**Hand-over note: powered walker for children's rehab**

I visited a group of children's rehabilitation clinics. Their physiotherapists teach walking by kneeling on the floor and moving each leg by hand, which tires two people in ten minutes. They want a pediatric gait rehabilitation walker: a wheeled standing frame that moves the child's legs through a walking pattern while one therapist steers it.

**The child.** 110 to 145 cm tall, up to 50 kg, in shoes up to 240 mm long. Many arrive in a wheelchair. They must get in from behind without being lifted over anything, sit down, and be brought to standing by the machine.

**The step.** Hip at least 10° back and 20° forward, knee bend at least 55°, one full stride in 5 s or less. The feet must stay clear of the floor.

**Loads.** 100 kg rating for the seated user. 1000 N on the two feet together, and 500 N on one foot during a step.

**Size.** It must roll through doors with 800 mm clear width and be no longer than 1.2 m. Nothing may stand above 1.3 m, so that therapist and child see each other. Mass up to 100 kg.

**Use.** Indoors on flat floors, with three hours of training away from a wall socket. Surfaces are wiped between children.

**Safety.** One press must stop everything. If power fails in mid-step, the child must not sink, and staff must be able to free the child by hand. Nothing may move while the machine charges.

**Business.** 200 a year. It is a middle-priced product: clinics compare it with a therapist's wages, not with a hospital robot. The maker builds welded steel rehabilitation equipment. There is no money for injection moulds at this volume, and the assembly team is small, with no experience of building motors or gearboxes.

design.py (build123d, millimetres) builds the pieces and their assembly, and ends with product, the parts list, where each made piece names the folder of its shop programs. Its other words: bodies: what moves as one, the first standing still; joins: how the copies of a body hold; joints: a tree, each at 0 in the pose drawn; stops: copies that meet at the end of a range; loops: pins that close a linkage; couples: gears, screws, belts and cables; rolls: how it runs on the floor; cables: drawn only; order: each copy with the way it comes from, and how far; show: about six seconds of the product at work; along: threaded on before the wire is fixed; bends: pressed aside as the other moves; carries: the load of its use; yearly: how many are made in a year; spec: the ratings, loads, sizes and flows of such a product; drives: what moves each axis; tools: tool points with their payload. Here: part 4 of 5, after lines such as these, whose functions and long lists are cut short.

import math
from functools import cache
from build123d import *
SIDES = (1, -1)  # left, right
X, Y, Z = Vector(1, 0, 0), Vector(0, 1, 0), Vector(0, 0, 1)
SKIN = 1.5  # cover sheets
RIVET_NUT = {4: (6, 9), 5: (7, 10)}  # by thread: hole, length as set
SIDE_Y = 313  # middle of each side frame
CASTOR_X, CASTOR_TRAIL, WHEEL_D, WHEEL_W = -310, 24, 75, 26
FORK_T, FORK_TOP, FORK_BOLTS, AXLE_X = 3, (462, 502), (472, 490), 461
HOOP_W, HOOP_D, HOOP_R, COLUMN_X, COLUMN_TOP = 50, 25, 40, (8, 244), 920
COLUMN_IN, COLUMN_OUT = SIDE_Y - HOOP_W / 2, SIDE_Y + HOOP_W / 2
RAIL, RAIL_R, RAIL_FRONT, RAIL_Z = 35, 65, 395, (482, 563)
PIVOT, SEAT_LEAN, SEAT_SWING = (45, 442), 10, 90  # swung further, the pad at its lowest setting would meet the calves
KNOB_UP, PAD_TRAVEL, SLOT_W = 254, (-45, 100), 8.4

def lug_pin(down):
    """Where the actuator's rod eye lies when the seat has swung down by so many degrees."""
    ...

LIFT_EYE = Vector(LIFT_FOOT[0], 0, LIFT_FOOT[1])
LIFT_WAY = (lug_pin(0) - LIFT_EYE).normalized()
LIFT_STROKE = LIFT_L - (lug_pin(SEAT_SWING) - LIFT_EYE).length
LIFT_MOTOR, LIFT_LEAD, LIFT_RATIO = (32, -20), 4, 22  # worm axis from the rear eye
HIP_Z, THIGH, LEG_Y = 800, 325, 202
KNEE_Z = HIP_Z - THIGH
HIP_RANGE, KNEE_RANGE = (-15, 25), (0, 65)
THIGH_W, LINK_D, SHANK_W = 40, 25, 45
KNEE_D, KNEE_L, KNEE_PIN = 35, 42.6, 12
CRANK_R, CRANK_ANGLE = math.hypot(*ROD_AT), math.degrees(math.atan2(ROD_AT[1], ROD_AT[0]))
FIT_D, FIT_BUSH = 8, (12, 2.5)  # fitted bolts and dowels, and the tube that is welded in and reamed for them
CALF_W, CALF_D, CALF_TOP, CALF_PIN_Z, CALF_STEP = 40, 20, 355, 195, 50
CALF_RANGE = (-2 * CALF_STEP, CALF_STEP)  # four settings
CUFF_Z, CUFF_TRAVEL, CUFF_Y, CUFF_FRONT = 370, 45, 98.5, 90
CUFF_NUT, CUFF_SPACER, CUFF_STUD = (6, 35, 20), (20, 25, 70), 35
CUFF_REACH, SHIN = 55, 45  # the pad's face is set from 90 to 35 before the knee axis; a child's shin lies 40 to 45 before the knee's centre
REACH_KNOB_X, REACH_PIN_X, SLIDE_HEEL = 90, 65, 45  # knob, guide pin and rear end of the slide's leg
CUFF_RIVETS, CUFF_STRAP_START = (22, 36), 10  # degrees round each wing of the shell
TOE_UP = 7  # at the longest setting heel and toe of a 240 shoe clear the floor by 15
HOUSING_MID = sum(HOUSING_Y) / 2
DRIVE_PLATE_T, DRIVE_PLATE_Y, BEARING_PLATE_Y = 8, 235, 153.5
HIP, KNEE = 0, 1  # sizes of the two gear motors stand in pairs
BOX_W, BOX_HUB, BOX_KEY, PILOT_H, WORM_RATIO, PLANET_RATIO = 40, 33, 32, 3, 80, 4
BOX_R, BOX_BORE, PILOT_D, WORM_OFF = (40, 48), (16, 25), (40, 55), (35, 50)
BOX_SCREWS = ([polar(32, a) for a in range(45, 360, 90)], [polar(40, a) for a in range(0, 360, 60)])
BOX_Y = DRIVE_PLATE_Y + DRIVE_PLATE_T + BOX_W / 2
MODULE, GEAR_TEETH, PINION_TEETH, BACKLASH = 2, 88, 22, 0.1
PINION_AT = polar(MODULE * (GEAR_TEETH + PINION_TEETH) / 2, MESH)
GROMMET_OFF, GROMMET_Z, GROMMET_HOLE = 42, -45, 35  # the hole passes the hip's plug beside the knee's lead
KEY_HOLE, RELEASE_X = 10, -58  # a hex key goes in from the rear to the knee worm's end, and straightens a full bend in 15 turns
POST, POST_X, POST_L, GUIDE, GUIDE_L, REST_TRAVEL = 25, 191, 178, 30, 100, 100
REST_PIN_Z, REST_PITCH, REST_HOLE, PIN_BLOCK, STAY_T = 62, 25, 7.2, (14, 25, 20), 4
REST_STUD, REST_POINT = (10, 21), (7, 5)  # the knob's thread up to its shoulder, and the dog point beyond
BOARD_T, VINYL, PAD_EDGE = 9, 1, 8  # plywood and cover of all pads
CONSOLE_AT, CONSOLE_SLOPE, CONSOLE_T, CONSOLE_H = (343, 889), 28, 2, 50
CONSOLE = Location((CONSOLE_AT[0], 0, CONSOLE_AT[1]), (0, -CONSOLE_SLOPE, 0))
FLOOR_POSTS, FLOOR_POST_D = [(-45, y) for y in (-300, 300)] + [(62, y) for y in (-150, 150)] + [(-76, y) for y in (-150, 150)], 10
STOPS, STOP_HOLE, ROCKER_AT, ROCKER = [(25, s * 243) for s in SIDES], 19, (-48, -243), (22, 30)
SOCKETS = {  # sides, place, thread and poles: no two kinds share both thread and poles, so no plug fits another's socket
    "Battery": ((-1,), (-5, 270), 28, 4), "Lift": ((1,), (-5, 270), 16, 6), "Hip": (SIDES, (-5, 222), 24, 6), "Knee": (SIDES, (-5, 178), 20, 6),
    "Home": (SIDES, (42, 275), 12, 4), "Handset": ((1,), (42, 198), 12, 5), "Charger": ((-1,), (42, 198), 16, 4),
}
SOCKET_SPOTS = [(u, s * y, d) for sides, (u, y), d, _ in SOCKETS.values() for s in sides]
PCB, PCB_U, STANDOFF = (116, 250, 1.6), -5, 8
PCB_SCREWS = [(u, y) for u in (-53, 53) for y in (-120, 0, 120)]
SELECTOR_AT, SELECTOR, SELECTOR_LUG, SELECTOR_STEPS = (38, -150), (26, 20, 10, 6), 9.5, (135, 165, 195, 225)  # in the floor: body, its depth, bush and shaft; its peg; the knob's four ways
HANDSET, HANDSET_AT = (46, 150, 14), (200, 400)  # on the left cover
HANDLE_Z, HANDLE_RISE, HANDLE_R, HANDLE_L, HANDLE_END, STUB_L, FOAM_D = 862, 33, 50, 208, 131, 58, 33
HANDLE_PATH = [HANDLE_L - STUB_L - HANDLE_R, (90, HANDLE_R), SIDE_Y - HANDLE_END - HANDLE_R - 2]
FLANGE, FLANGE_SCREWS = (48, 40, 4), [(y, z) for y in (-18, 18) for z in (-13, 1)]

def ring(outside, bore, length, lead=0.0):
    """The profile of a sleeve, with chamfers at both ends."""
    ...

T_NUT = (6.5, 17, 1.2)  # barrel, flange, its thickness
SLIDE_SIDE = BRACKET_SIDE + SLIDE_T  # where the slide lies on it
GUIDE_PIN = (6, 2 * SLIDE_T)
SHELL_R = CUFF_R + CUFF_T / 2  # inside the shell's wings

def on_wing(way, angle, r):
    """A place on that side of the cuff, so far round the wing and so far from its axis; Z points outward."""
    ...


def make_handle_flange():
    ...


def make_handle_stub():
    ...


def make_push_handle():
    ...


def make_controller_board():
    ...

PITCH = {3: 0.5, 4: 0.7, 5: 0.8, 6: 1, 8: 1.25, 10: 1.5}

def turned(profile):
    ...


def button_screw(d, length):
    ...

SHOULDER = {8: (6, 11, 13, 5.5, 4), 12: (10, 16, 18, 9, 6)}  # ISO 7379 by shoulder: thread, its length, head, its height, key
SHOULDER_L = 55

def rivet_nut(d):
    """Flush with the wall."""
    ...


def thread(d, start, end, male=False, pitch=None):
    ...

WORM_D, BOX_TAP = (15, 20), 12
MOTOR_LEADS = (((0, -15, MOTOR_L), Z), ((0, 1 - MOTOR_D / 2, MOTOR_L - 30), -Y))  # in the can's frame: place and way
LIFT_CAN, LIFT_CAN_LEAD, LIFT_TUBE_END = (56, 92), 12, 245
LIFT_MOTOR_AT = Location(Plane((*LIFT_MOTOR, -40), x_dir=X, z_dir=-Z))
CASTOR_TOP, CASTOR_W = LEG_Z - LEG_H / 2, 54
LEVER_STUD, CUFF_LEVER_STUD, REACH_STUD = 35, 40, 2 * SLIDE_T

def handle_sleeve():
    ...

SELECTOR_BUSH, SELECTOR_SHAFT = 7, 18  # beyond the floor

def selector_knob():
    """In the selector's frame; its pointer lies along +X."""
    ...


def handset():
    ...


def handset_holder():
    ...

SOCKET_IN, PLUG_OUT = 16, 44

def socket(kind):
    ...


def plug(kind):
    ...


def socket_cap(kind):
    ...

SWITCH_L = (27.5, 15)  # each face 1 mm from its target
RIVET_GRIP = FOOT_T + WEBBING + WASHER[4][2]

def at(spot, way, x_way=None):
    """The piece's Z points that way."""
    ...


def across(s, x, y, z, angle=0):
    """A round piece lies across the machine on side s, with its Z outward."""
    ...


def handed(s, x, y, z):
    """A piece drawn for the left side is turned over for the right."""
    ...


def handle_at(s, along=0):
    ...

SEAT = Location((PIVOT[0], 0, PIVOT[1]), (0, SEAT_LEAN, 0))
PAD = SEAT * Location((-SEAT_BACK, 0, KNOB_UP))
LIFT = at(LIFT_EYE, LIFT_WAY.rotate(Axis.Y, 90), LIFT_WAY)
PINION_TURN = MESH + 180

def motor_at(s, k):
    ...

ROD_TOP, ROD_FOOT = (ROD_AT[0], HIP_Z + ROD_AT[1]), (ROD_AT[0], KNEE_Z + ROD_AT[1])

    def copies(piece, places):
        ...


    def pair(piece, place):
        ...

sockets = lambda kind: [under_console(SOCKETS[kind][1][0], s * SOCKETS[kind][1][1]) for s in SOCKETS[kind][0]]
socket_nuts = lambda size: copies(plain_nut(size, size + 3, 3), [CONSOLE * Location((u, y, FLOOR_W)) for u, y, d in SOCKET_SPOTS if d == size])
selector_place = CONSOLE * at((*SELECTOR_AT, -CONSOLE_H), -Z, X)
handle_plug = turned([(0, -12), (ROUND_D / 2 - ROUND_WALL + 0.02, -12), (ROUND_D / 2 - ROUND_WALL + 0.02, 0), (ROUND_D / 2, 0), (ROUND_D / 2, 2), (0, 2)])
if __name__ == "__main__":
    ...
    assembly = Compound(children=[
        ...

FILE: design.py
        selector_place * Location((0, 0, 0), -SELECTOR_STEPS[-1]) * selector_knob(),  # Selector knob-1
        *copies(socket("Battery"), sockets("Battery")),  # Battery socket
        *copies(socket("Lift"), sockets("Lift")),  # Lift socket
        *copies(socket("Hip"), sockets("Hip")),  # Hip socket
        *copies(socket("Knee"), sockets("Knee")),  # Knee socket
        *copies(socket("Home"), sockets("Home")),  # Home socket
        *copies(socket("Handset"), sockets("Handset")),  # Handset socket
        *copies(socket("Charger"), sockets("Charger")),  # Charger socket
        *socket_nuts(12),  # Socket nut M12
        *socket_nuts(16),  # Socket nut M16
        *socket_nuts(20),  # Socket nut M20
        *socket_nuts(24),  # Socket nut M24
        *socket_nuts(28),  # Socket nut M28
        *copies(plug("Battery"), sockets("Battery")),  # Battery plug
        *copies(plug("Lift"), sockets("Lift")),  # Lift plug
        *copies(plug("Hip"), sockets("Hip")),  # Hip plug
        *copies(plug("Knee"), sockets("Knee")),  # Knee plug
        *copies(plug("Home"), sockets("Home")),  # Home plug
        *copies(plug("Handset"), sockets("Handset")),  # Handset plug
        *copies(socket_cap("Charger"), sockets("Charger")),  # Socket cap
        CONSOLE * Location((PCB_U, 0, STANDOFF - CONSOLE_H)) * make_controller_board(),  # Controller board-1
        *copies(turned(ring(4.2, 3, STANDOFF)), [CONSOLE * Location((PCB_U + u, y, -CONSOLE_H)) for u, y in PCB_SCREWS]),  # Board standoff
        *[CONSOLE * Location((PCB_U + u, y, STANDOFF - CONSOLE_H + PCB[2])) * button_screw(3, 6) for u, y in PCB_SCREWS],  # Board screw
        across(1, HANDSET_AT[0], COLUMN_OUT + SKIN, HANDSET_AT[1], 180) * handset_holder(),  # Handset holder-1
        across(1, HANDSET_AT[0], COLUMN_OUT + SKIN + 2, HANDSET_AT[1] + HANDSET[1] / 2 - 28, 180) * handset(),  # Handset-1
        *pair(make_handle_flange(), lambda s: at((COLUMN_X[1], s * SIDE_Y, HANDLE_Z), X, Y)),  # Handle flange
        *pair(make_handle_stub(), lambda s: handle_at(-1) * Location((0, (s + 1) * SIDE_Y, 0))),  # Handle stub
        *pair(make_push_handle(), lambda s: handle_at(s, STUB_L)),  # Push handle
        *pair(handle_sleeve(), lambda s: handle_at(s, STUB_L)),  # Handle sleeve
        *pair(handle_plug, lambda s: handle_at(s, HANDLE_L) * at((0, HANDLE_R + HANDLE_PATH[2], 0), Y)),  # Handle plug
        *[at((COLUMN_X[1] + FLANGE[2], s * SIDE_Y + y, HANDLE_Z + z), X) * button_screw(5, 16) for s in SIDES for y, z in FLANGE_SCREWS],  # Handle screw
        *[at((COLUMN_X[1], s * SIDE_Y + y, HANDLE_Z + z), X) * rivet_nut(5) for s in SIDES for y, z in FLANGE_SCREWS],  # Handle nut
    ])


# The product

def copy(name, s=1, k=0, per_side=1):
    """The name of the k-th copy on side s; the left side's copies come first."""
    return f"{name}-{(s < 0) * per_side + k + 1}"


def side(name, s, per_side=1):
    return [copy(name, s, k, per_side) for k in range(per_side)]


def every(name, count):
    return side(name, 1, count)


def both(s, *names):
    return [copy(name, s) for name in names]


def made(material, finish, *names, **more):
    return {name: {"folder": name.lower().replace(" ", "_"), "material": material, "finish": finish, **more} for name in names}


def screws(size, *names):
    return bought(f"ISO7380 {size}", *names, finish=ZINC)


def bought(what, *names, **more):
    return {name: {"bought": what, **more} for name in names}


WHITE, ZINC, BLACK, STAINLESS = "white paint", "zinc steel", "black plastic", "stainless steel"
MOTOR = f"DC motor 24 V 200 W 3000 rpm with open-collector Hall encoder and self-locking worm gearbox {WORM_RATIO}:1"
HIP_MOTOR = f"{MOTOR}, hollow shaft {BOX_BORE[HIP]}, hexagon socket in the motor's tail"
KNEE_MOTOR = f"{MOTOR} behind a planetary stage {PLANET_RATIO}:1, hollow shaft {BOX_BORE[KNEE]}, extended worm shaft with hexagon socket"
ACTUATOR = f"linear actuator 24 V 6000 N at 8 A, 9 mm/s, worm gearbox, lead screw, wrap-spring brake, ring for lowering by hand, and limit switches set to a stroke of {LIFT_STROKE:.0f}"
CASTOR = f"medical swivel castor 75 mm, 100 kg, {CASTOR_TOP:g} mm high, with M10 x 15 stem and a brake pedal that reaches 78 mm from it"


def box_threads(k):
    return [thread(6, (x, y, s * BOX_W / 2), (x, y, s * (BOX_W / 2 - BOX_TAP))) for s in SIDES for x, y in BOX_SCREWS[k]]


def connectors():
    out = {}
    for kind, (_, _, d, poles) in SOCKETS.items():
        size, ring_thread = f"{d} mm, {poles} poles" + ", two of them for 30 A" * (kind == "Battery") + ", two of them for 20 A" * (kind in ("Hip", "Knee")) + ", two of them for 10 A" * (kind == "Lift"), [thread(d, (0, 0, 3), (0, 0, 10), pitch=1)]
        out |= bought(f"keyed round panel socket {size}", f"{kind} socket", finish="chrome", material="zinc", grams=d, threads=[thread(d, (0, 0, 0), (0, 0, -12), True, 1), thread(d, (0, 0, 2), (0, 0, 10), True, 1)])
        out |= bought(f"panel nut M{d} x 1", f"Socket nut M{d}", finish="chrome", material="brass C360", threads=[thread(d, (0, 0, 0), (0, 0, 3), pitch=1)])
        if kind == "Charger":
            out |= bought(f"screw cap for a socket {size}, with a bridge across two poles", "Socket cap", finish="chrome", material="zinc", threads=ring_thread)
        else:
            out |= bought(f"keyed round cable plug {size}", f"{kind} plug", finish="chrome", material="zinc", grams=1.5 * d, threads=ring_thread)
    return out


def shoulder_thread(d):
    size, long = SHOULDER[d][:2]
    return [thread(size, (0, 0, -SHOULDER_L), (0, 0, -SHOULDER_L - long), True)]


pieces = {
    **made("mild steel S235", WHITE, "Base tube", "Column hoop", "Column web", "Brace", "Loop handle", "Leg plug", "Nut bar", "Front bow", "Fork cheek", "Fork bridge", "Rail post", "Leg heel", "Pivot cheek", "Seat boss", "Seat lug", "Seat sleeve",
           "Seat plate", "Housing rim", "Post guide", "Pin block", "Guide stay", "Thigh tube", "Hip hub", "Knee boss", "Knee rod", "Outer knee plate", "Shank tube", "Foot plate", "Console leg cap",
           "Rest post", "Grip tube", "Console leg", "Floor post", "Handle flange", "Handle stub", "Push handle", "Column bush", "Rail bush", "Console bush", "Thigh bush", "Dowel bush", "Shank bush"),
    **made("structural steel S355", WHITE, "Rear leg", "Rail", "Bracket plate", "Seat arm", "Seat strut", "Lift lug", "Seat tube", "Foot arm", "Rest plate", "Rail plate", "Belt tab", "Belt bar", "Calf tube", "Cuff bracket", "Cuff slide", "Inner knee plate", "Knee stop"),
    **made("steel DC01", WHITE, "Battery tray", "Left housing wrap", "Right housing wrap", "Housing wall", "Gear guard", "Left shroud", "Right shroud", "Cuff shell", "Console top", "Console rim"),
    **made("aluminium 5052-H32", WHITE, "Column cover", "Side plate", "Console floor"),
    **made("mild steel S235", ZINC, "Seat nut", "Cuff nut", "End washer"),
    **made("structural steel S355", ZINC, "Crank", "Crank shaft", "Rod pin"),
    **made("free-cutting steel 11SMnPb30", ZINC, "Short pillar", "Long pillar", "Shaft ring", "Hip spacer"),
    **made("stainless steel 304", STAINLESS, "Knee spacer"),
    **made("alloy steel 42CrMo4", ZINC, "Pivot pin", "Lift pin", "Eye pin"),  # from quenched and tempered bar
    **made("steel C45", "blackened steel", "Pinion", "Hip gear"),
    **made("aluminium 6061-T6", "aluminium", "Drive plate", "Bearing plate"),
    **made("aluminium 6061-T6", WHITE, "Cuff spacer"),
    **made("plywood", "plywood", "Seat board", "Rest board"),
    **made("foam", "#e6dfc3 plastic", "Seat foam", "Rest foam"),
    **made("leather", "#85817d plastic", "Seat cover", "Seat backing", "Rest cover"),  # vinyl leathercloth
    **made("fabric", BLACK, "Cuff pad", "Belt pad", "Belt flap"),  # closed-cell foam between PVC-coated cloth, welded round the edge
    **made("fabric", BLACK, "Foot strap", "Buckle strap", "Cuff strap", "Belt webbing", "Belt end", "Belt strip", "Belt hanger", "Cushion back", "Cushion face"),  # PVC-coated polyester webbing and cloth
    **made("rubber", "black rubber", "Seat liner"),
    **made("FR4", "green plastic", "Controller board"),

    **screws("M3x6", "Board screw"),
    **screws("M3x8", "Guard screw"),
    **bought(f"RIVET 4x{RIVET_GRIP:g}", "Strap rivet"),
    **bought("semi-tubular flat-head rivet DIN 7338 B 4 x 8", "Cuff rivet", finish=ZINC, material="cold-heading steel C10C", set=True),
    **screws("M4x10", "Floor screw"),
    **screws("M4x12", "Cover screw", "Tray screw", "Clip screw"),
    **screws("M5x10", "Housing screw", "Foot screw", "Belt bar screw"),
    **screws("M5x12", "Seat screw"),
    **screws("M5x16", "Handle screw"),
    **bought("ISO10642 M5x12", "Rest screw"),
    **screws("M6x16", "Gearbox screw"),
    **bought("ISO10642 M6x20", "End screw"),
    **screws("M6x50", "Gear screw"),
    **screws("M6x65", "Fork bolt"),
    **screws("M8x12", "Leg screw"),
    **screws("M8x20", "Short pillar screw"),
    **screws("M8x25", "Hip unit bolt"),
    **bought("flanged button screw ISO 7380-2 M8 x 20", "Long pillar screw", finish=ZINC, material="bolt steel 23MnB4", threads=[thread(8, (0, 0, 0), (0, 0, -20), True)]),
    **bought("flanged button screw ISO 7380-2 M8 x 25", "Bearing plate screw", finish=ZINC, material="bolt steel 23MnB4", threads=[thread(8, (0, 0, 0), (0, 0, -25), True)]),
    **screws("M8x40", "Rail bolt"),
    **screws("M8x45", "Bracket screw"),
    **screws("M8x70", "Axle bolt"),
    **screws("M8x80", "Console bolt"),
    **bought("ISO7040 M6", "Fork nut", "Knee plate nut"),
    **bought("ISO7040 M8", "Axle nut", "Rail nut", "Console nut", "Rod nut"),
    **bought("ISO7040 M10", "Knee nut"),
    **bought("ISO7089 M4", "Strap washer", "Cuff washer"),
    **bought("ISO7089 M5", "Seat washer"),
    **bought("ISO7089 M6", "Knee plate washer", "Gear washer"),
    **bought("ISO7089 M8", "Rod washer", "Axle washer"),
    **bought("ISO7089 M10", "Knee washer"),
    **bought("DIN6799 9", "Pivot clip"),
    **bought("DIN6799 8", "Lift clip", "Eye clip"),
    **bought("ISO2338 8x45", "Gear dowel"),
    **bought("ISO2338 {}x{}".format(*GUIDE_PIN), "Guide pin"),
    **bought(f"STUD M6x{CUFF_STUD}", "Cuff stud"),
    **bought("STANDOFF M3x8", "Board standoff"),
    **bought("BEARING 6005", "Hip bearing inner", "Hip bearing outer"),
    **bought("BEARING 6004", "End bearing inner", "End bearing outer"),
    **bought("circlip DIN 471 16", "Gearbox circlip", finish="blackened steel", material="spring steel", flexible=True),
    **bought("circlip DIN 471 20", "End circlip", finish="blackened steel", material="spring steel", flexible=True),
    **bought(f"parallel key DIN 6885 A 5 x 5 x {BOX_KEY}", "Gearbox key", finish="steel", material="steel C45"),
    **bought(f"parallel key DIN 6885 B 8 x 7 x {BOX_KEY}", "Crank key", finish="steel", material="steel C45"),
    **bought("shoulder screw ISO 7379 12 x 55, M10", "Knee screw", finish="blackened steel", material="alloy steel 42CrMo4", threads=shoulder_thread(KNEE_PIN)),
    **bought("shoulder screw ISO 7379 8 x 55, M6", "Knee plate bolt", finish=ZINC, material="alloy steel 42CrMo4", threads=shoulder_thread(FIT_D)),
    **bought("weld nut DIN 929 M6", "Calf weld nut", finish=WHITE, material="mild steel S235", threads=[thread(6, (0, 0, 0), (0, 0, 5))]),
    **bought("pronged T-nut M5 x 8", "Seat T-nut", "Rest T-nut", finish=ZINC, material="mild steel S235", threads=[thread(5, (0, 0, 1 - BOARD_T), (0, 0, T_NUT[2]))]),
    **bought("flanged bronze bush 12 x 16 x 12", "Seat bush", finish="bronze", material="phosphor bronze"),
    **bought("flanged bronze bush with PTFE lining 16 x 18 x 17", "Knee bush", finish="bronze", material="phosphor bronze"),
    **bought("bronze bush 12 x 14 x 8", "Rod bush", finish="bronze", material="phosphor bronze"),
    **bought("rubber sleeve 20 x 15 for a 16 mm pin", "Stop sleeve", finish="black rubber", material="rubber NR"),
    **bought("rubber sleeve 22 x 12 for an 18 mm pin", "Knee buffer", finish="black rubber", material="rubber NR"),
    **bought("blind rivet nut M4, small head, for a 6 mm hole", "Cover nut", "Tray nut", "Clip nut", finish=ZINC, material="cold-heading steel C10C", threads=[thread(4, (0, 0, -3), (0, 0, -RIVET_NUT[4][1]))]),
    **bought("blind rivet nut M5, small head, for a 7 mm hole", "Handle nut", finish=ZINC, material="cold-heading steel C10C", threads=[thread(5, (0, 0, -3), (0, 0, -RIVET_NUT[5][1]))]),
    **bought("P-clip, cord grip for 8 mm cable", "Cable clip", finish="white plastic", material="PA6"),
    **bought("self-adhesive foam block 60 x 40 x 30", "Battery pad", finish="black rubber", material="foam"),
    **bought("self-adhesive double strip brush for a 46 mm slot", "Slot brush", finish=BLACK, material="PA6", flexible=True),
    **bought("welded TPU air bladder 256 x 132 with hose barb", "Air bladder", finish=BLACK, material="TPE"),
    **bought("rubber air hose 4 x 6", "Air hose", finish="black rubber", material="rubber"),
    **bought("nut cap for M6", "Fork nut cap", "Knee plate cap", finish="white plastic", material="LDPE"),
    **bought("nut cap for M8", "Rod nut cap", finish="white plastic", material="LDPE"),
    **bought("nut cap for M10", "Knee nut cap", finish="white plastic", material="LDPE"),
    **bought("tube plug 30 x 30", "Seat tube plug", finish=BLACK, material="LDPE"),
    **bought("tube plug 45 x 25", "Shank plug", finish=BLACK, material="LDPE"),
    **bought("round tube plug 25", "Handle plug", finish="white plastic", material="LDPE"),
    **bought(f"snap-in blanking plug for a {KEY_HOLE} mm hole", "Release plug", finish="white plastic", material="LDPE"),
    **bought("foam grip tube 25 x 33", "Handle sleeve", finish="black rubber", material="foam", grams=30),
    **bought("rubber grip 25 x 155, closed end", "Grip", finish="black rubber", material="rubber"),
    **bought("slit grommet 35 x 16", "Grommet", finish="black rubber", material="rubber"),
    **bought("star knob 50 with stud M8 x 15", "Star knob", finish=BLACK, material="PA6-GF30", grams=55, threads=[thread(8, (0, 0, 0), (0, 0, -15), True)]),
    **bought("star knob 32 with dog-point stud M10 x 26", "Rest pin screw", finish=BLACK, material="steel C45", grams=30, threads=[thread(REST_STUD[0], (0, 0, 0), (0, 0, -REST_STUD[1]), True)]),
    **bought("wing knob M6", "Wing knob", finish=BLACK, material="PA6-GF30", threads=[thread(6, (0, 0, 0), (0, 0, 14))]),
    **bought(f"wing knob with steel collar and stud M6 x {REACH_STUD}", "Reach knob", finish=BLACK, material="steel C45", grams=12, threads=[thread(6, (0, 0, 0), (0, 0, -REACH_STUD), True)]),
    **bought(f"cam lever with stud M6 x {LEVER_STUD}", "Calf lever", finish="blackened steel", material="steel C45", grams=35, threads=[thread(6, (0, 0, -15), (0, 0, -LEVER_STUD), True)]),
    **bought(f"cam lever with stud M6 x {CUFF_LEVER_STUD}", "Cuff lever", finish="blackened steel", material="steel C45", grams=36, threads=[thread(6, (0, 0, -15), (0, 0, -CUFF_LEVER_STUD), True)]),
    **bought("cam buckle for 25 mm webbing", "Cuff buckle", finish=BLACK, material="acetal (POM)"),
    **bought("cam buckle for 50 mm webbing", "Belt buckle", finish=BLACK, material="acetal (POM)"),
    **bought("welded wire ring for 50 mm webbing, with riveting clip", "Strap ring", finish="blackened steel", material="mild steel S235"),
    **bought("cam buckle for 50 mm webbing, with a 4 mm bar between its layers", "Strap buckle", finish=BLACK, material="acetal (POM)"),
    **bought("piping cord 2 mm, vinyl covered", "Seat welt", "Rest welt", "Rest seam", finish="#85817d plastic", material="PVC", flexible=True),
    **bought("hand bulb with check valve and release valve", "Hand bulb", finish="black rubber", material="rubber", grams=35),
    **bought("solid rubber wheel 75 x 26 with 8 mm hub", "Front wheel", finish="black rubber", material="PA6", grams=150),
    **bought(CASTOR, "Castor stem", finish=ZINC, material="mild steel S235", grams=90, threads=[thread(10, (0, 0, CASTOR_TOP), (0, 0, CASTOR_TOP + 15), True)]),
    **bought(CASTOR, "Castor body", finish="white plastic", material="PA6-GF30", grams=130),
    **bought(CASTOR, "Castor wheel", finish="grey rubber", material="PA6", grams=100),
    **bought(CASTOR, "Castor pedal", "Castor axle", "Castor brake pin", finish="dark grey plastic", material="PA6-GF30"),
    **bought(HIP_MOTOR, "Gearbox", finish="aluminium", material="aluminium A380", grams=500, threads=box_threads(HIP)),
    **bought(HIP_MOTOR, "Worm wheel", finish="bronze", material="phosphor bronze", grams=290),
    **bought(HIP_MOTOR, "Motor stator", finish="grey paint", material="mild steel S235", grams=1000),
    **bought(HIP_MOTOR, "Motor armature", finish="copper", material="steel C45", grams=720),
    **bought(KNEE_MOTOR, "Left knee gearbox", "Right knee gearbox", finish="aluminium", material="aluminium A380", grams=800, threads=box_threads(KNEE)),
    **bought(KNEE_MOTOR, "Knee worm wheel", finish="bronze", material="phosphor bronze", grams=620),
    **bought(KNEE_MOTOR, "Knee stator", finish="grey paint", material="mild steel S235", grams=1000),
    **bought(KNEE_MOTOR, "Knee armature", finish="copper", material="steel C45", grams=650),
    **bought(KNEE_MOTOR, "Knee worm", finish="steel", material="steel C45", grams=150),
    **bought(ACTUATOR, "Lift housing", finish="dark grey plastic", material="aluminium A380", grams=520),
    **bought(ACTUATOR, "Lift stator", finish="black paint", material="mild steel S235", grams=560),
    **bought(ACTUATOR, "Lift armature", finish="copper", material="steel C45", grams=370),
    **bought(ACTUATOR, "Lift lead screw", finish="steel", material="steel C45", grams=220),
    **bought(ACTUATOR, "Lift rod", finish=STAINLESS, material="stainless steel 304", grams=330),
    **bought("inductive proximity switch M8, long, range 2 mm, 5 to 30 V, NPN, side lead", "Hip home switch", finish=STAINLESS, material="stainless steel 304", grams=12, threads=[thread(8, (0, 0, 0), (0, 0, SWITCH_L[0]), True, 1)]),
    **bought("inductive proximity switch M8, short, range 2 mm, 5 to 30 V, NPN, side lead", "Knee home switch", finish=STAINLESS, material="stainless steel 304", grams=8, threads=[thread(8, (0, 0, 0), (0, 0, SWITCH_L[1]), True, 1)]),
    **bought("LiFePO4 battery pack 25.6 V 30 Ah with protection board, thermistor, 30 A fuse and a charging port with a 7.5 A fuse", "Battery", finish="blue plastic", material="ABS V0", grams=5600),
    **bought("7 inch serial touchscreen 5 V 2 W", "Touchscreen", finish="#26282a plastic", material="glass", grams=260),
    **bought("green rocker switch 30 x 22, 16 A", "Power switch", finish="#0c7a3e plastic", material="PA6 V0", grams=15),
    **bought("latching emergency stop button 19 mm, normally closed, 24 V 3 A", "Stop button", finish="#c0202a plastic", material="PA6 V0", grams=35, threads=[thread(STOP_HOLE, (0, 0, 0), (0, 0, -14), True, 1)]),
    **bought("panel nut M19 x 1", "Stop button nut", finish="chrome", material="brass C360", threads=[thread(STOP_HOLE, (0, 0, 0), (0, 0, 3), pitch=1)]),
    **bought("rotary switch, 2 poles, 4 positions, 24 V 0.15 A, bush M10, shaft 6", "Force selector", finish=BLACK, material="PA6 V0", grams=12, threads=[thread(SELECTOR[2], (0, 0, -SKIN), (0, 0, SELECTOR_BUSH), True, 0.75)]),
    **bought("panel nut M10 x 0.75", "Selector nut", finish="chrome", material="brass C360", threads=[thread(SELECTOR[2], (0, 0, 0), (0, 0, 2.5), pitch=0.75)]),
    **bought("push-on pointer knob 20 for a splined 6 mm shaft", "Selector knob", finish=BLACK, material="ABS"),
    **connectors(),
    **bought("cable tie 4.8 x 200", "Cable tie", finish=BLACK, material="PA6", flexible=True),
    **bought("ten-key wired handset 5 V with clip holder", "Handset", "Handset holder", finish="white plastic", material="ABS", grams=50),
}

NAME, SHROUD = {1: "left", -1: "right"}, {1: "Left shroud-1", -1: "Right shroud-1"}
KNEE_BOX, WRAP = {1: "Left knee gearbox-1", -1: "Right knee gearbox-1"}, {1: "Left housing wrap-1", -1: "Right housing wrap-1"}
bodies = {
    "frame": [],
    "seat": ["Seat tube-1", "Seat boss-1", *every("Seat bush", 2), *every("Seat lug", 2), "Seat tube plug-1", "Eye pin-1", "Eye clip-1"],
    "seat pad": [*both(1, "Seat sleeve", "Seat liner", "Seat plate", "Seat nut", "Star knob", "Seat backing", "Seat board", "Seat foam", "Seat cover", "Seat welt"), *every("Seat T-nut", 4), *every("Seat washer", 4), *every("Seat screw", 4)],
    "actuator": ["Lift housing-1", "Lift stator-1"],
    "lift rod": ["Lift rod-1"],
    "lift screw": ["Lift lead screw-1"],
    "lift rotor": ["Lift armature-1"],
}


def joint(name, kind, on, moves, spot, axis, span=None, **more):
    return {"name": name, "type": kind, "on": on, "moves": moves, "at": list(spot), "axis": list(axis), **({"range": list(span)} if span else {}), **more}


def way_of(place, way):
    return (place * Location(way)).position - place.position


joints = [
    joint("seat", "hinge", "frame", "seat", SEAT.position, -Y, (0, SEAT_SWING)),
    joint("actuator swing", "hinge", "frame", "actuator", LIFT_EYE, Y),
    joint("lift", "slide", "actuator", "lift rod", LIFT_EYE + LIFT_WAY * (LIFT_TUBE_END - 4), LIFT_WAY, (-LIFT_STROKE, 0)),
    joint("lift screw", "hinge", "actuator", "lift screw", LIFT_EYE + LIFT_WAY * LIFT_MOTOR[0], LIFT_WAY),
    joint("lift rotor", "hinge", "actuator", "lift rotor", (LIFT * LIFT_MOTOR_AT).position, way_of(LIFT, Z)),
    joint("pad height", "slide", "seat", "seat pad", PAD.position, way_of(PAD, Z), PAD_TRAVEL, holds_by=["Seat sleeve-1", "Seat tube-1"]),
]
loops = [{"between": ["seat", "lift rod"], "at": list(lug_pin(0)), "axis": list(Y)}]
couples = [
    {"follows": "lift screw", "drive": "lift", "ratio": 360 / LIFT_LEAD, "between": ["Lift lead screw-1", "Lift rod-1"], "unit": True},
    {"follows": "lift rotor", "drive": "lift screw", "ratio": LIFT_RATIO, "between": ["Lift armature-1", "Lift lead screw-1"], "unit": True},
]
stops = [{"joint": "pad height", "at": end, "between": ["Star knob-1", "Seat tube-1"]} for end in PAD_TRAVEL]
drives = [{"joint": "lift", "by": ["Lift stator-1", "Lift armature-1"], "rated": 6000, "peak": 6000, "speed": 9, "brake": True}]

# A motor gives 0.64 N m at 10 A. Its worm passes 40% of 80 times that, so it locks itself (lead angle 3 degrees, friction angle 4.5); the hip's spur gears and the knee's planetary stage each add 4 x 0.95.
# The force selector sets the trip for the child: 35, 47, 62 or 83 N m. With 500 N on a plate, a step's stance asks 69 N m of the hip and 70 of the knee, whose loaded shank the step program holds between 23 degrees back and 10 forward, so the steps suit 20, 30, 40 and 50 kg.
LEG_DRIVE = {"rated": 78, "peak": 83, "speed": 56, "brake": True}  # relay K2 brakes the motor, and the self-locking worm holds
REST_TURNS = (5, REST_STUD[1] / PITCH[REST_STUD[0]])  # until the post is free, and until the knob is off its thread

for s in SIDES:
    n, y = NAME[s], s * LEG_Y
    hip_motor, knee_motor = both(s, "Motor stator", "Motor armature", "Worm wheel"), both(s, "Knee stator", "Knee armature")
    bodies |= {
        f"{n} thigh": [*both(s, "Thigh tube", "Hip hub", "Knee boss", "Hip gear", "Knee stop", "Dowel bush", "Gear dowel"), *[c for name in ("Thigh bush", "Gear washer", "Gear screw", "Hip bearing outer", "Knee bush") for c in side(name, s, 2)]],
        f"{n} shank": [*both(s, "Shank tube", "Shank plug", "Calf weld nut", "Inner knee plate", "Outer knee plate", "Knee screw", "Knee washer", "Knee nut", "Knee nut cap", "Knee spacer", "Rod nut cap"),
                       *[c for name in ("Shank bush", "Knee plate bolt", "Knee plate washer", "Knee plate nut", "Knee plate cap") for c in side(name, s, 2)], *[copy(name, s, 1, 2) for name in ("Rod pin", "Rod washer", "Rod nut")]],
        f"{n} calf lever": both(s, "Calf lever"),
        f"{n} foot": [*both(s, "Calf tube", "Foot arm", "Foot plate"), *[c for name in ("Foot strap", "Strap ring", "Strap buckle") for c in side(name, s, 2)], *side("Foot screw", s, 4), *side("Strap washer", s, 8), *side("Strap rivet", s, 8)],
        f"{n} cuff bracket": both(s, "Cuff bracket", "Cuff lever", "Cuff nut"),
        f"{n} cuff": [*both(s, "Cuff slide", "Guide pin", "Reach knob", "Cuff shell", "Cuff stud", "Cuff spacer", "Wing knob", "Cuff pad", "Buckle strap", "Cuff strap", "Cuff buckle"), *side("Cuff rivet", s, 4), *side("Cuff washer", s, 4)],
        f"{n} crank": [*both(s, "Crank shaft", "Crank", "Crank key", "Knee buffer", "Hip spacer", "Shaft ring", "Knee worm wheel", "End washer", "End screw", "End bearing inner", "End circlip"),
                       *side("Hip bearing inner", s, 2), *[copy(name, s, 0, 2) for name in ("Rod pin", "Rod washer", "Rod nut")]],
        f"{n} rod": [copy("Knee rod", s), *side("Rod bush", s, 2)],
        f"{n} pinion": both(s, "Pinion", "Worm wheel", "Gearbox key", "Gearbox circlip"),
        f"{n} hip rotor": [hip_motor[1]],
        f"{n} knee worm": both(s, "Knee worm"),
        f"{n} knee rotor": [knee_motor[1]],
        f"{n} rest": [*both(s, "Rest plate", "Rest post", "Grip tube", "Grip", "Rest board", "Rest foam", "Rest cover", "Rest welt", "Rest seam"), *side("Rest T-nut", s, 4), *side("Rest screw", s, 4)],
        f"{n} rest pin": both(s, "Rest pin screw"),
        f"{n} castor": both(s, "Castor body", "Castor pedal", "Castor axle", "Castor brake pin"),
        f"{n} rear wheel": both(s, "Castor wheel"),
        f"{n} front wheel": both(s, "Front wheel"),
    }
    joints += [
        joint(f"{n} hip", "hinge", "frame", f"{n} thigh", (0, y, HIP_Z), -Y, HIP_RANGE, after={f"{n} knee": 0}),
        joint(f"{n} knee", "hinge", f"{n} thigh", f"{n} shank", (0, y, KNEE_Z), Y, KNEE_RANGE, after={f"{n} hip": 0}),
        joint(f"{n} crank", "hinge", "frame", f"{n} crank", (0, s * BOX_Y, HIP_Z), -Y),
        joint(f"{n} rod", "hinge", f"{n} crank", f"{n} rod", (ROD_TOP[0], y, ROD_TOP[1]), -Y),
        joint(f"{n} pinion", "hinge", "frame", f"{n} pinion", (PINION_AT[0], s * BOX_Y, HIP_Z + PINION_AT[1]), -Y),
        joint(f"{n} hip rotor", "hinge", "frame", f"{n} hip rotor", motor_at(s, HIP).position, Z),
        joint(f"{n} knee worm", "hinge", "frame", f"{n} knee worm", (0, s * BOX_Y, HIP_Z + WORM_OFF[KNEE]), X),
        joint(f"{n} knee rotor", "hinge", "frame", f"{n} knee rotor", motor_at(s, KNEE).position, X),
        # Calf bar and forearm rest are pinned, and hold only at their holes
        joint(f"{n} calf lever", "screw", f"{n} shank", f"{n} calf lever", (LINK_D / 2, y, CALF_PIN_Z), -X, (0, 360 * LEVER_STUD), pitch=PITCH[6], comes_out=True),
        joint(f"{n} calf length", "slide", f"{n} shank", f"{n} foot", (0, y, CALF_PIN_Z), Z, CALF_RANGE, after={f"{n} calf lever": 360 * LEVER_STUD}, comes_out=True, holds_by=both(s, "Calf lever", "Calf tube")),
        joint(f"{n} cuff height", "slide", f"{n} shank", f"{n} cuff bracket", (0, y, CUFF_Z), Z, (-CUFF_TRAVEL, 0), holds_by=both(s, "Cuff bracket", "Shank tube")),
        joint(f"{n} cuff reach", "slide", f"{n} cuff bracket", f"{n} cuff", (REACH_KNOB_X, y - s * SLIDE_SIDE, CUFF_Z), X, (-CUFF_REACH, 0), holds_by=both(s, "Cuff slide", "Cuff bracket")),
        joint(f"{n} rest pin", "screw", "frame", f"{n} rest pin", (POST_X + GUIDE / 2, s * HOUSING_MID, HIP_Z + REST_PIN_Z), X, (0, 360 * REST_TURNS[1]), pitch=PITCH[REST_STUD[0]], comes_out=True),
        joint(f"{n} rest height", "slide", "frame", f"{n} rest", (POST_X, s * HOUSING_MID, HIP_Z + REST_PIN_Z), Z, (0, REST_TRAVEL), after={f"{n} rest pin": 360 * REST_TURNS[0]}, comes_out=True, holds_by=both(s, "Rest pin screw", "Rest post")),
        joint(f"{n} castor", "hinge", "frame", f"{n} castor", (CASTOR_X, s * SIDE_Y, CASTOR_TOP - 12), Z),
        joint(f"{n} rear wheel", "hinge", f"{n} castor", f"{n} rear wheel", (CASTOR_X - CASTOR_TRAIL, s * SIDE_Y, WHEEL_D / 2), Y),
        joint(f"{n} front wheel", "hinge", "frame", f"{n} front wheel", (AXLE_X, s * SIDE_Y, WHEEL_D / 2), Y),
    ]
    loops.append({"between": [f"{n} rod", f"{n} shank"], "at": [ROD_FOOT[0], y, ROD_FOOT[1]], "axis": list(Y)})
    couples += [
        {"follows": f"{n} pinion", "drive": f"{n} hip", "ratio": -GEAR_TEETH / PINION_TEETH, "between": both(s, "Pinion", "Hip gear")},
        {"follows": f"{n} hip rotor", "drive": f"{n} pinion", "ratio": WORM_RATIO, "between": hip_motor[1:], "unit": True},
        {"follows": f"{n} knee worm", "drive": f"{n} crank", "ratio": WORM_RATIO, "between": both(s, "Knee worm", "Knee worm wheel"), "unit": True},
        {"follows": f"{n} knee rotor", "drive": f"{n} knee worm", "ratio": PLANET_RATIO, "between": both(s, "Knee armature", "Knee worm"), "unit": True},
    ]
    stops += [{"joint": f"{n} cuff height", "at": end, "between": both(s, "Cuff lever", "Shank tube")} for end in (-CUFF_TRAVEL, 0)]
    stops += [{"joint": f"{n} cuff reach", "at": end, "between": both(s, name, "Cuff bracket")} for end, name in ((-CUFF_REACH, "Guide pin"), (0, "Reach knob"))]
    stops.append({"joint": f"{n} calf length", "at": CALF_RANGE[1], "between": both(s, "Foot arm", "Shank tube")})
    stops.append({"joint": f"{n} rest height", "at": 0, "between": [copy("Rest plate", s), WRAP[s]]})
    drives += [{"joint": f"{n} hip", "by": hip_motor[:2], **LEG_DRIVE}, {"joint": f"{n} knee", "by": knee_motor, **LEG_DRIVE, "with": f"{n} hip"}]


def joined(how, first, *others):
    return [[first, other, how] for other in others]


# Tubes and plates are MIG welded; sheet seams and bosses are TIG welded. In hip units, belt bars, legs and castors, what is screwed into a tapped hole gets medium thread locker.
joins = [
    *joined("weld", "Rail post-1", *every("Rail", 2)),
    *joined("weld", "Seat arm-1", "Bracket plate-1", "Seat strut-1", *every("Pivot cheek", 2)),
    *joined("weld", "Bracket plate-1", "Seat strut-1", *every("Lift lug", 2)),
    *joined("weld", "Seat tube-1", "Seat boss-1", *every("Seat lug", 2)),
    *joined("weld", "Seat plate-1", "Seat sleeve-1"),
    *joined("weld", "Console top-1", "Console rim-1", *every("Floor post", len(FLOOR_POSTS))),
    *joined("weld", "Console rim-1", *every("Console leg", 2)),
    *joined("press", "Seat boss-1", *every("Seat bush", 2)),
    *joined("press", "Seat tube-1", "Seat tube plug-1"),
    *joined("press", "Seat board-1", *every("Seat T-nut", 4)),
    *joined("glue", "Seat board-1", "Seat foam-1", "Seat cover-1", "Seat backing-1"),
    *joined("sew", "Seat backing-1", "Seat welt-1"),
    *joined("tie", "Rail-1", *every("Cable tie", 2)),
    *joined("press", "Console floor-1", *every("Board standoff", len(PCB_SCREWS))),
    *joined("glue", "Console top-1", "Touchscreen-1"),  # foam tape under the glass's border
    *joined("snap", "Console top-1", "Power switch-1"),
    *joined("press", "Force selector-1", "Selector knob-1"),
    *joined("glue", "Column cover-1", "Handset holder-1"),  # self-adhesive
    *joined("rests", "Battery-1", "Battery tray-1"),
    *joined("glue", "Column hoop-2", *every("Battery pad", 2)),
    *joined("crimp", "Column hoop-2", *every("Tray nut", 4), "Clip nut-1"),
    *joined("glue", "Seat nut-1", "Seat liner-1"),
    *joined("sew", "Belt pad-1", "Belt webbing-1", "Belt end-1", *every("Belt hanger", 2)),
    *joined("sew", "Belt webbing-1", *every("Belt hanger", 2)),
    *joined("sew", "Belt end-1", "Belt hanger-1"),
    *joined("sew", "Belt end-1", "Belt buckle-1"),
    *joined("sew", "Belt flap-1", "Belt webbing-1", *every("Belt strip", 2)),
]
for s in SIDES:
    for how, first, *others in [
        ("weld", "Base tube", "Column hoop", "Brace"), ("weld", "Column hoop", "Column web", "Brace", "Loop handle"), ("weld", "Rear leg", "Leg plug", "Nut bar", "Leg heel"),
        ("weld", "Guide stay", "Post guide", "Housing wall"), ("weld", "Console leg", "Console leg cap"),
        ("press", "Air hose", "Air bladder", "Hand bulb"), ("glue", "Cushion back", "Air bladder"),
        ("weld", "Post guide", "Pin block"), ("weld", "Belt tab", "Housing wall", "Housing rim"), ("press", "Cuff slide", "Guide pin"),
        ("weld", "Thigh tube", "Hip hub", "Knee boss", "Dowel bush"), ("weld", "Knee stop", "Hip hub", "Thigh tube"), ("weld", "Crank", "Crank shaft"), ("weld", "Shank tube", "Calf weld nut"), ("weld", "Calf tube", "Foot arm"),
        ("weld", "Rest plate", "Rest post", "Grip tube"), ("weld", "Handle stub", "Handle flange", "Push handle"),
        ("press", "Crank shaft", "End bearing inner"), ("snap", "Pinion", "Gearbox circlip"), ("press", "Hip gear", "Gear dowel"), ("press", "Shank tube", "Shank plug"), ("press", "Cuff shell", "Cuff stud"), ("press", "Knee nut", "Knee nut cap"),
        ("press", "Grip tube", "Grip"), ("press", "Push handle", "Handle sleeve", "Handle plug"),
        ("glue", "Rest board", "Rest foam", "Rest cover"), ("glue", "Cuff shell", "Cuff pad"), ("glue", "Housing wall", "Cushion back"),
        ("sew", "Rest cover", "Rest welt", "Rest seam"), ("sew", "Cushion back", "Cushion face"), ("sew", "Cuff pad", "Buckle strap", "Cuff strap"), ("rests", "Belt hanger", "Belt bar"),
        ("sew", "Buckle strap", "Cuff buckle"),
    ]:
        joins += joined(how, copy(first, s), *both(s, *others))
    joins += joined("weld", WRAP[s], *both(s, "Housing wall", "Housing rim", "Post guide", "Guide stay", "Belt tab"))
    joins += joined("weld", copy("Rail plate", s), *every("Rail", 2)) + joined("weld", copy("Fork bridge", s), *side("Fork cheek", s, 2))
    for tube, bush, count in (("Column hoop", "Column bush", 5), ("Rail", "Rail bush", 4), ("Console leg", "Console bush", 2), ("Thigh tube", "Thigh bush", 2), ("Shank tube", "Shank bush", 2)):
        joins += joined("weld", copy(tube, s), *side(bush, s, count))
    for k in range(8):
        joins += joined("stake", copy("Strap rivet", s, k, 8), copy("Foot plate", s), copy(("Foot strap", "Strap ring")[k % 2], s, k // 4, 2), copy("Strap washer", s, k, 8))
    for k in range(4):
        joins += joined("stake", copy("Cuff rivet", s, k, 4), *both(s, "Cuff shell", ("Buckle strap", "Cuff strap")[k // 2]), copy("Cuff washer", s, k, 4))
    joins += joined("crimp", copy("Column hoop", s), *side("Cover nut", s, 6), *side("Handle nut", s, 4))
    joins += joined("weld", copy("Gear guard", s), SHROUD[s]) + joined("glue", copy("Gear guard", s), copy("Slot brush", s))
    joins += [[copy("Long pillar", s, k, 3), copy("Stop sleeve", s, k, 2), "press"] for k in (0, 1)] + joined("press", copy("Rod pin", s, 0, 2), copy("Knee buffer", s))
    joins += [[copy("Foot strap", s, k, 2), copy("Strap buckle", s, k, 2), "sew"] for k in (0, 1)]
    joins += joined("weld", copy("Crank", s), copy("Rod pin", s, 0, 2)) + joined("weld", copy("Inner knee plate", s), copy("Rod pin", s, 1, 2))
    joins += joined("press", copy("Hip hub", s), *side("Hip bearing outer", s, 2)) + joined("press", copy("Knee boss", s), *side("Knee bush", s, 2))
    joins += joined("press", copy("Knee rod", s), *side("Rod bush", s, 2)) + joined("press", copy("Rest board", s), *side("Rest T-nut", s, 4))
    joins += joined("press", copy("Rod nut cap", s), copy("Rod nut", s, 1, 2)) + joined("snap", WRAP[s], *side("Grommet", s, 2), copy("Release plug", s))
    joins += [[copy(nut, s, k, 2), copy(cap, s, k, 2), "press"] for nut, cap in (("Fork nut", "Fork nut cap"), ("Knee plate nut", "Knee plate cap")) for k in (0, 1)]


# Order of assembly

def put(names, way=None, travel=None, **more):
    return {"put": [names] if isinstance(names, str) else list(names), **({"from": list(way), "travel": travel} if way is not None else {}), **more}


def group(name, *steps):
    return {"group": name, "steps": list(steps)}


def pad_steps(s, name, up):
    return [put(copy(f"{name} board", s)), put(side(f"{name} T-nut", s, 4), up, 15), put(copy(f"{name} foam", s), up, 20), put(copy(f"{name} cover", s), up, 70)]


def column_nuts(name, count):
    return [put(side(name, s, count), path=[[-12, 0, 0], [0, s * HOOP_W, 0]]) for s in SIDES]


def side_frame(s):
    n, out = NAME[s], s * Y
    return [
        group(f"{n} side frame", put(copy("Base tube", s)), put(copy("Column hoop", s), Z, 30), put(side("Column bush", s, 5), X, 35), put(copy("Column web", s), -out, 30), put(copy("Brace", s), X + Z, 40), put(copy("Loop handle", s), -X, 30)),
        put(f"@{n} side frame", -X, 100), put(side("Cover nut", s, 6), out, 15), put(side("Handle nut", s, 4), X, 15),
        group(f"{n} rear leg", put(copy("Rear leg", s)), put(copy("Leg plug", s), -X, 60), put(copy("Nut bar", s), X, 115), put(copy("Leg heel", s), -Z, 10)),
        put(f"@{n} rear leg", -X, 120), put(side("Leg screw", s, 2), Z, 20),
        put(both(s, "Castor stem", "Castor body", "Castor pedal", "Castor wheel", "Castor axle", "Castor brake pin"), -Z, 25),
        group(f"{n} fork", put(side("Fork cheek", s, 2)), put(copy("Fork bridge", s), Z, 10)),
        put(f"@{n} fork", Z, 125), put(side("Fork bolt", s, 2), out, 75), put(side("Fork nut", s, 2), -out, 15), put(side("Fork nut cap", s, 2), -out, 20),
        put(copy("Front wheel", s), -Z, 60), put(copy("Axle bolt", s), out, 80), put(copy("Axle washer", s), -out, 20), put(copy("Axle nut", s), -out, 20),
    ]


def hip_unit(s):
    n, out = NAME[s], s * Y
    of = lambda k, *names: [copy(name, s, k, 2) for name in names]
    return [
        group(f"{n} thigh", put(copy("Thigh tube", s)), put([*side("Thigh bush", s, 2), copy("Dowel bush", s)], -out, 50), put(copy("Hip hub", s), Z, 20), put(copy("Knee stop", s), -out, 15), put(copy("Knee boss", s), -Z, 20),
              put(of(0, "Hip bearing inner", "Hip bearing outer"), -out, 20), put(copy("Hip spacer", s), out, 45), put(of(1, "Hip bearing inner", "Hip bearing outer"), out, 20),
              put(of(0, "Knee bush"), -out, 20), put(of(1, "Knee bush"), out, 20), put(copy("Knee spacer", s), out, 50)),
        group(f"{n} crank", put(copy("Crank shaft", s)), put(copy("Crank", s), -out, 35), put(of(0, "Rod pin"), out, 12), put(copy("Knee buffer", s), out, 45),
              put(both(s, "End bearing inner", "End bearing outer"), -out, 20), put(copy("End circlip", s), -out, 10)),
        group(f"{n} rod", put(copy("Knee rod", s)), put(side("Rod bush", s, 2), out, 12)),
        group(f"{n} leg", put(f"@{n} thigh"), put(f"@{n} crank", -out, 105), put(f"@{n} rod", out, 30), put(of(0, "Rod washer"), out, 20), put(of(0, "Rod nut"), out, 20),
              put(copy("Hip gear", s), out, 60), put(copy("Gear dowel", s), out, 50), put(side("Gear washer", s, 2), -out, 10), put(side("Gear screw", s, 2), -out, 60), put(copy("Shaft ring", s), out, 55), put(copy("Crank key", s), X.rotate(Axis.Y, -CRANK_ANGLE), 10)),
        group(f"{n} bearing plate", put(copy("Bearing plate", s)), put(both(s, "Hip home switch", "Knee home switch"), -out, 35)),
        group(f"{n} pinion", put(copy("Pinion", s)), put(copy("Gearbox key", s), X.rotate(Axis.Y, -PINION_TURN), 10)),
        group(f"{n} guide", put(copy("Post guide", s)), put(copy("Pin block", s), X, 10)),
        group(f"{n} cushion", put(copy("Cushion face", s)), put(copy("Air bladder", s), out, 20), put(copy("Cushion back", s), out, 10)),
        group(f"{n} guard", put(copy("Gear guard", s)), put(SHROUD[s], Z, 15), put(copy("Slot brush", s), -Z, 10)),
        group(f"{n} housing", put(WRAP[s]), put(f"@{n} guide", -out, 100), put(copy("Guide stay", s), -out, 60), put(copy("Housing rim", s), out, 15), put(copy("Housing wall", s), -out, 15),
              put(copy("Belt tab", s), -out, 140), put(f"@{n} cushion", -out, 30)),
        group(f"{n} hip unit", put(copy("Drive plate", s)), put(side("Long pillar", s, 3), -out, 15), put(side("Long pillar screw", s, 3), out, 30),
              put(side("Short pillar", s, 4), out, 15), put(side("Short pillar screw", s, 4), -out, 30), put(side("Stop sleeve", s, 2), -out, 80),
              put(both(s, "Gearbox", "Worm wheel", "Motor stator", "Motor armature"), out, 30), put([KNEE_BOX[s], *both(s, "Knee worm wheel", "Knee worm", "Knee stator", "Knee armature")], out, 30), put(side("Gearbox screw", s, 10), -out, 25),
              put(f"@{n} leg", -out, 125), put(copy("End washer", s), out, 15), put(copy("End screw", s), out, 30), put(f"@{n} pinion", -out, 135), put(copy("Gearbox circlip", s), out, 15),
              put(f"@{n} bearing plate", -out, 40), put(side("Bearing plate screw", s, 3), -out, 35), put(copy("Side plate", s), out, 20),
              put(f"@{n} guard", -Z, 365), put(side("Guard screw", s, 4), -Z, 12), put(f"@{n} housing", Z, 200), put(side("Housing screw", s, 5), out, 15), put(side("Grommet", s, 2), X, 12), put(copy("Release plug", s), -X, 10)),
        put(f"@{n} hip unit", -out, 30), put(side("Hip unit bolt", s, 4), out, 60),
    ]


def lower_leg(s):
    n, out, up = NAME[s], s * Y, Z.rotate(Axis.Y, -TOE_UP)
    wings = [on_wing(way, angle, SHELL_R) for way in SIDES for angle in CUFF_RIVETS]
    of = lambda k, *names: [copy(name, s, k, 2) for name in names]
    return [
        group(f"{n} knee plate", put(copy("Inner knee plate", s)), put(of(1, "Rod pin"), out, 12)),
        group(f"{n} foot", put(copy("Foot arm", s)), put(copy("Calf tube", s), Z, 20), put(copy("Foot plate", s), up, 20), put(side("Foot screw", s, 4), up, 15),
              put(side("Strap ring", s, 2), -out, 15), put(side("Foot strap", s, 2), in_place="threaded"), *[put(copy("Strap buckle", s, k, 2), along=copy("Foot strap", s, k, 2)) for k in (0, 1)],
              *[put(side(name, s, 8)[k::2], way * out, 10) for name in ("Strap washer", "Strap rivet") for k, way in enumerate(SIDES)]),
        group(f"{n} shank", put(copy("Shank tube", s)), put(side("Shank bush", s, 2), out, 50), put(copy("Calf weld nut", s), X, 10), put(copy("Shank plug", s), Z, 15), put(f"@{n} foot", -Z, 180), put(copy("Calf lever", s), -X, 45)),
        put(f"@{n} knee plate", -out, 50), put(copy("Knee screw", s), -out, 80),
        put(copy("Outer knee plate", s), out, 25), put(copy("Knee washer", s), out, 20), put(copy("Knee nut", s), out, 20), put(copy("Knee nut cap", s), out, 20),
        put(of(1, "Rod washer"), out, 20), put(of(1, "Rod nut"), out, 20), put(copy("Rod nut cap", s), out, 20),
        put(f"@{n} shank", -X, 50), put(side("Knee plate bolt", s, 2), -out, 75), put(side("Knee plate washer", s, 2), out, 15), put(side("Knee plate nut", s, 2), out, 15), put(side("Knee plate cap", s, 2), out, 15),
        put(copy("Cuff bracket", s), -X, 130), put(copy("Cuff nut", s), X, 15), put(copy("Cuff lever", s), -X, 50),
        group(f"{n} cuff slide", put(copy("Cuff slide", s)), put(copy("Guide pin", s), out, 15)),
        put(f"@{n} cuff slide", -out, 15), put(copy("Reach knob", s), out, 20),
        group(f"{n} buckle", put(copy("Buckle strap", s)), put(copy("Cuff buckle", s), -out, 35)),
        group(f"{n} cuff", put(copy("Cuff shell", s)), put(copy("Cuff stud", s), -X, 45), put(f"@{n} buckle", out, 70), put(copy("Cuff strap", s), -out, 230),
              *[put(copy(name, s, k, 4), way * way_of(handed(s, 0, 0, 0) * wing, Z), 12) for k, wing in enumerate(wings) for name, way in (("Cuff washer", 1), ("Cuff rivet", -1))],
              put(copy("Cuff pad", s), Z, 115), put(copy("Cuff spacer", s), X, 40)),
        put(f"@{n} cuff", -X, 20), put(copy("Wing knob", s), X, 20),
    ]


def rest_and_handle(s):
    n, out = NAME[s], s * Y
    return [
        put(copy("Air hose", s), -Z, 30), put(copy("Hand bulb", s), -Z, 30),
        group(f"{n} rest pad", *pad_steps(s, "Rest", Z), put(copy("Rest seam", s), -X, 10), put(copy("Rest welt", s), Z, 25)),
        group(f"{n} rest", put(copy("Rest plate", s)), put(copy("Rest post", s), -Z, 20), put(copy("Grip tube", s), Z, 20), put(copy("Grip", s), Z, 165), put(f"@{n} rest pad", Z, 20), put(side("Rest screw", s, 4), -Z, 20)),
        put(f"@{n} rest", Z, 190), put(copy("Rest pin screw", s), X, 30),
        group(f"{n} handle", put(copy("Handle flange", s)), put(copy("Handle stub", s), X, 20), put(copy("Push handle", s), X.rotate(Axis.Y, -HANDLE_RISE), 20),
              put(copy("Handle sleeve", s), along=copy("Push handle", s)), put(copy("Handle plug", s), -out, 20)),
        put(f"@{n} handle", X, 30), put(side("Handle screw", s, 4), X, 20),
    ]


UP, FORE, SEAT_UP = way_of(CONSOLE, Z), way_of(PAD, X), way_of(PAD, Z)
SOCKET_COPIES = [c for kind, (sides, *_) in SOCKETS.items() for c in every(f"{kind} socket", len(sides))]
SOCKET_NUTS = [c for size in sorted({d for *_, d in SOCKET_SPOTS}) for c in every(f"Socket nut M{size}", sum(d == size for *_, d in SOCKET_SPOTS))]
PLUGS = ["Socket cap-1" if c.startswith("Charger") else c.replace("socket", "plug") for c in SOCKET_COPIES]
order = [
    put("Front bow-1"), *side_frame(1), *side_frame(-1), put([*every("Tray nut", 4), "Clip nut-1"], Y, 15), put("Battery tray-1", Y, 50), put(every("Tray screw", 4), Y, 15),
    *hip_unit(1), *hip_unit(-1), *lower_leg(1), *lower_leg(-1), *rest_and_handle(1), *rest_and_handle(-1),
    group("rails", put("Rail-1"), put("Rail post-1", Z, 20), put("Rail-2", Z, 20), put(every("Rail bush", 8), X, 45), put(every("Rail plate", 2), -X, 20)),
    group("seat bracket", put("Bracket plate-1"), put("Seat arm-1", -X, 20), put("Seat strut-1", Z - X, 30),
          *[put(copy("Pivot cheek", s), s * Y, 20) for s in SIDES], put(every("Lift lug", 2), X, 20)),
    group("seat tube", put("Seat tube-1"), put("Seat boss-1", Y, 40), *[put(copy(name, s), s * Y, 20) for name in ("Seat lug", "Seat bush") for s in SIDES]),
    group("seat pad", *pad_steps(1, "Seat", FORE), put("Seat backing-1", -FORE, 10), put("Seat welt-1", -FORE, 10)),
    group("seat back", put("Seat plate-1"), put("Seat sleeve-1", -FORE, 20), put("@seat pad", FORE, 20), put(every("Seat washer", 4), -FORE, 10), put(every("Seat screw", 4), -FORE, 20)),
    group("seat nut", put("Seat nut-1"), put("Seat liner-1", -FORE, 10)),
    group("seat", put("@seat tube"), put("@seat nut", SEAT_UP, 180), put("@seat back", SEAT_UP, 310), put("Star knob-1", -FORE, 25), put("Seat tube plug-1", SEAT_UP, 15)),
    group("front", put("@rails"), put("@seat bracket", -X, 30), put(every("Bracket screw", 8), X, 55),
          put(both(1, "Lift housing", "Lift stator", "Lift armature", "Lift lead screw", "Lift rod"), -Z, 50), put("Lift pin-1", Y, 60), put("Lift clip-1", -Z, 20)),
    put("@front", X, 450), put(every("Rail bolt", 6), X, 50), *column_nuts("Rail nut", 3),
    put("@seat", -X, 120), put("Pivot pin-1", Y, 60), put("Pivot clip-1", Z, 20), put("Eye pin-1", Y, 50), put("Eye clip-1", -Z, 20),
    group("console floor", put("Console floor-1"), put(every("Board standoff", 6), -UP, 15), put(SOCKET_COPIES, -UP, 25), put(SOCKET_NUTS, UP, 25),
          put("Force selector-1", UP, 25), put("Selector nut-1", -UP, 25), put("Selector knob-1", -UP, 15),
          put("Controller board-1", UP, 20), put(every("Board screw", 6), UP, 12)),
    group("console", put("Console top-1"), put("Console rim-1", way_of(CONSOLE, X - Z), 80), put(every("Floor post", 6), -UP, 60), put(every("Console leg", 2), -Z, 30), put(every("Console bush", 4), -X, 55), put(every("Console leg cap", 2), -Z, 10),
          put(["Touchscreen-1", "Power switch-1", *every("Stop button", 2)], UP, 40), put(every("Stop button nut", 2), -UP, 60), put("@console floor", -UP, 50), put(every("Floor screw", 6), -UP, 15)),
    put("@console", X, 250), put(every("Console bolt", 4), X, 90), *column_nuts("Console nut", 2), put(PLUGS, -UP, 20),
    put(every("Battery pad", 2), -X, 10), put("Battery-1", -Y, 70), put("Cable clip-1", Y, 15), put("Clip screw-1", Y, 15), put(every("Cable tie", 2), in_place="tied"),
    *[step for s in SIDES for step in (put(copy("Column cover", s), s * Y, 20), put(side("Cover screw", s, 6), s * Y, 15))],
    put(["Handset holder-1", "Handset-1"], Y, 20),
    group("flap", put("Belt flap-1"), put(every("Belt strip", 2), -X, 10)),
    group("belt", put("Belt pad-1"), put("Belt end-1", Y, 20), put("@flap", -X, 30), put("Belt webbing-1", in_place="threaded"), put(every("Belt hanger", 2), Z, 125)),
    put(every("Belt bar", 2), Z, 15), put("@belt", in_place="threaded"), put(every("Belt bar screw", 4), Z, 15),  # sewn on the bench; each hanger's loop goes over its bar, which is then screwed down
    put("Belt buckle-1", along="Belt webbing-1"),
]


# Cables

def cable(d, corners, radius=0, finish="black rubber", ends_on=("frame", 0)):
    """A run from corner to corner, bent round each; the last points may ride on another body."""
    corners, radius = [Vector(c) for c in corners], radius or 3.2 * d
    ways = [(b - a).normalized() for a, b in zip(corners, corners[1:])]
    points = [(corners[0], ways[0])]
    for corner, before, after in zip(corners[1:], ways, ways[1:]):
        reach = radius * math.tan(math.radians(before.get_angle(after) / 2))
        points += [(corner - before * reach, before), (corner + after * reach, after)]
    points.append((corners[-1], ways[-1]))
    body, count = ends_on
    return {"d": d, "finish": finish, "through": [[body if k >= len(points) - count else "frame", list(spot), list(way)] for k, (spot, way) in enumerate(points)]}


def on_side(s, *corners):
    return [Vector(x, s * y, z) for x, y, z in corners]


def in_console(u, y, w):
    return (CONSOLE * Location((u, y, w))).position


def from_plug(kind, straight, aside=0):
    u, y = SOCKETS[kind][1]
    return [in_console(u, y + aside, -CONSOLE_H - PLUG_OUT - out) for out in (0, straight)]


def inside(d, *corners, s=1):
    return cable(d, [in_console(u, s * y, w) for u, y, w in corners])


def header(u, y, rise):
    """The last two corners of a lead that comes down into a header on the board."""
    return [(PCB_U + u, y, w) for w in (rise, STANDOFF - CONSOLE_H + PCB[2])]


def socket_top(kind, rise, off=0):
    u, y = SOCKETS[kind][1]
    return [(u + off, y, w) for w in (SOCKET_IN - CONSOLE_H, rise)]


MOTOR_WAY, SENSOR_WAY, WAY_Z = HOUSING_MID + GROMMET_OFF, HOUSING_MID - GROMMET_OFF, HIP_Z + GROMMET_Z
HIP_LEAD, KNEE_LEAD = ((motor_at(1, k) * Location(Vector(spot) + way * 4)).position for k, (spot, way) in enumerate(MOTOR_LEADS))
LIFT_LEADS = [(LIFT * LIFT_MOTOR_AT * Location((0, LIFT_CAN_LEAD, LIFT_CAN[1] + out))).position for out in (40, 4)]
UNDER_RAIL, SWITCH_Y = (RAIL_FRONT - RAIL / 2, RAIL_Z[0] - RAIL / 2 - 3.2), BEARING_PLATE_Y - 2.6
HANDSET_TOP = Vector(HANDSET_AT[0], COLUMN_OUT + SKIN + 2 + HANDSET[2] / 2, HANDSET_AT[1] + HANDSET[1] - 28)
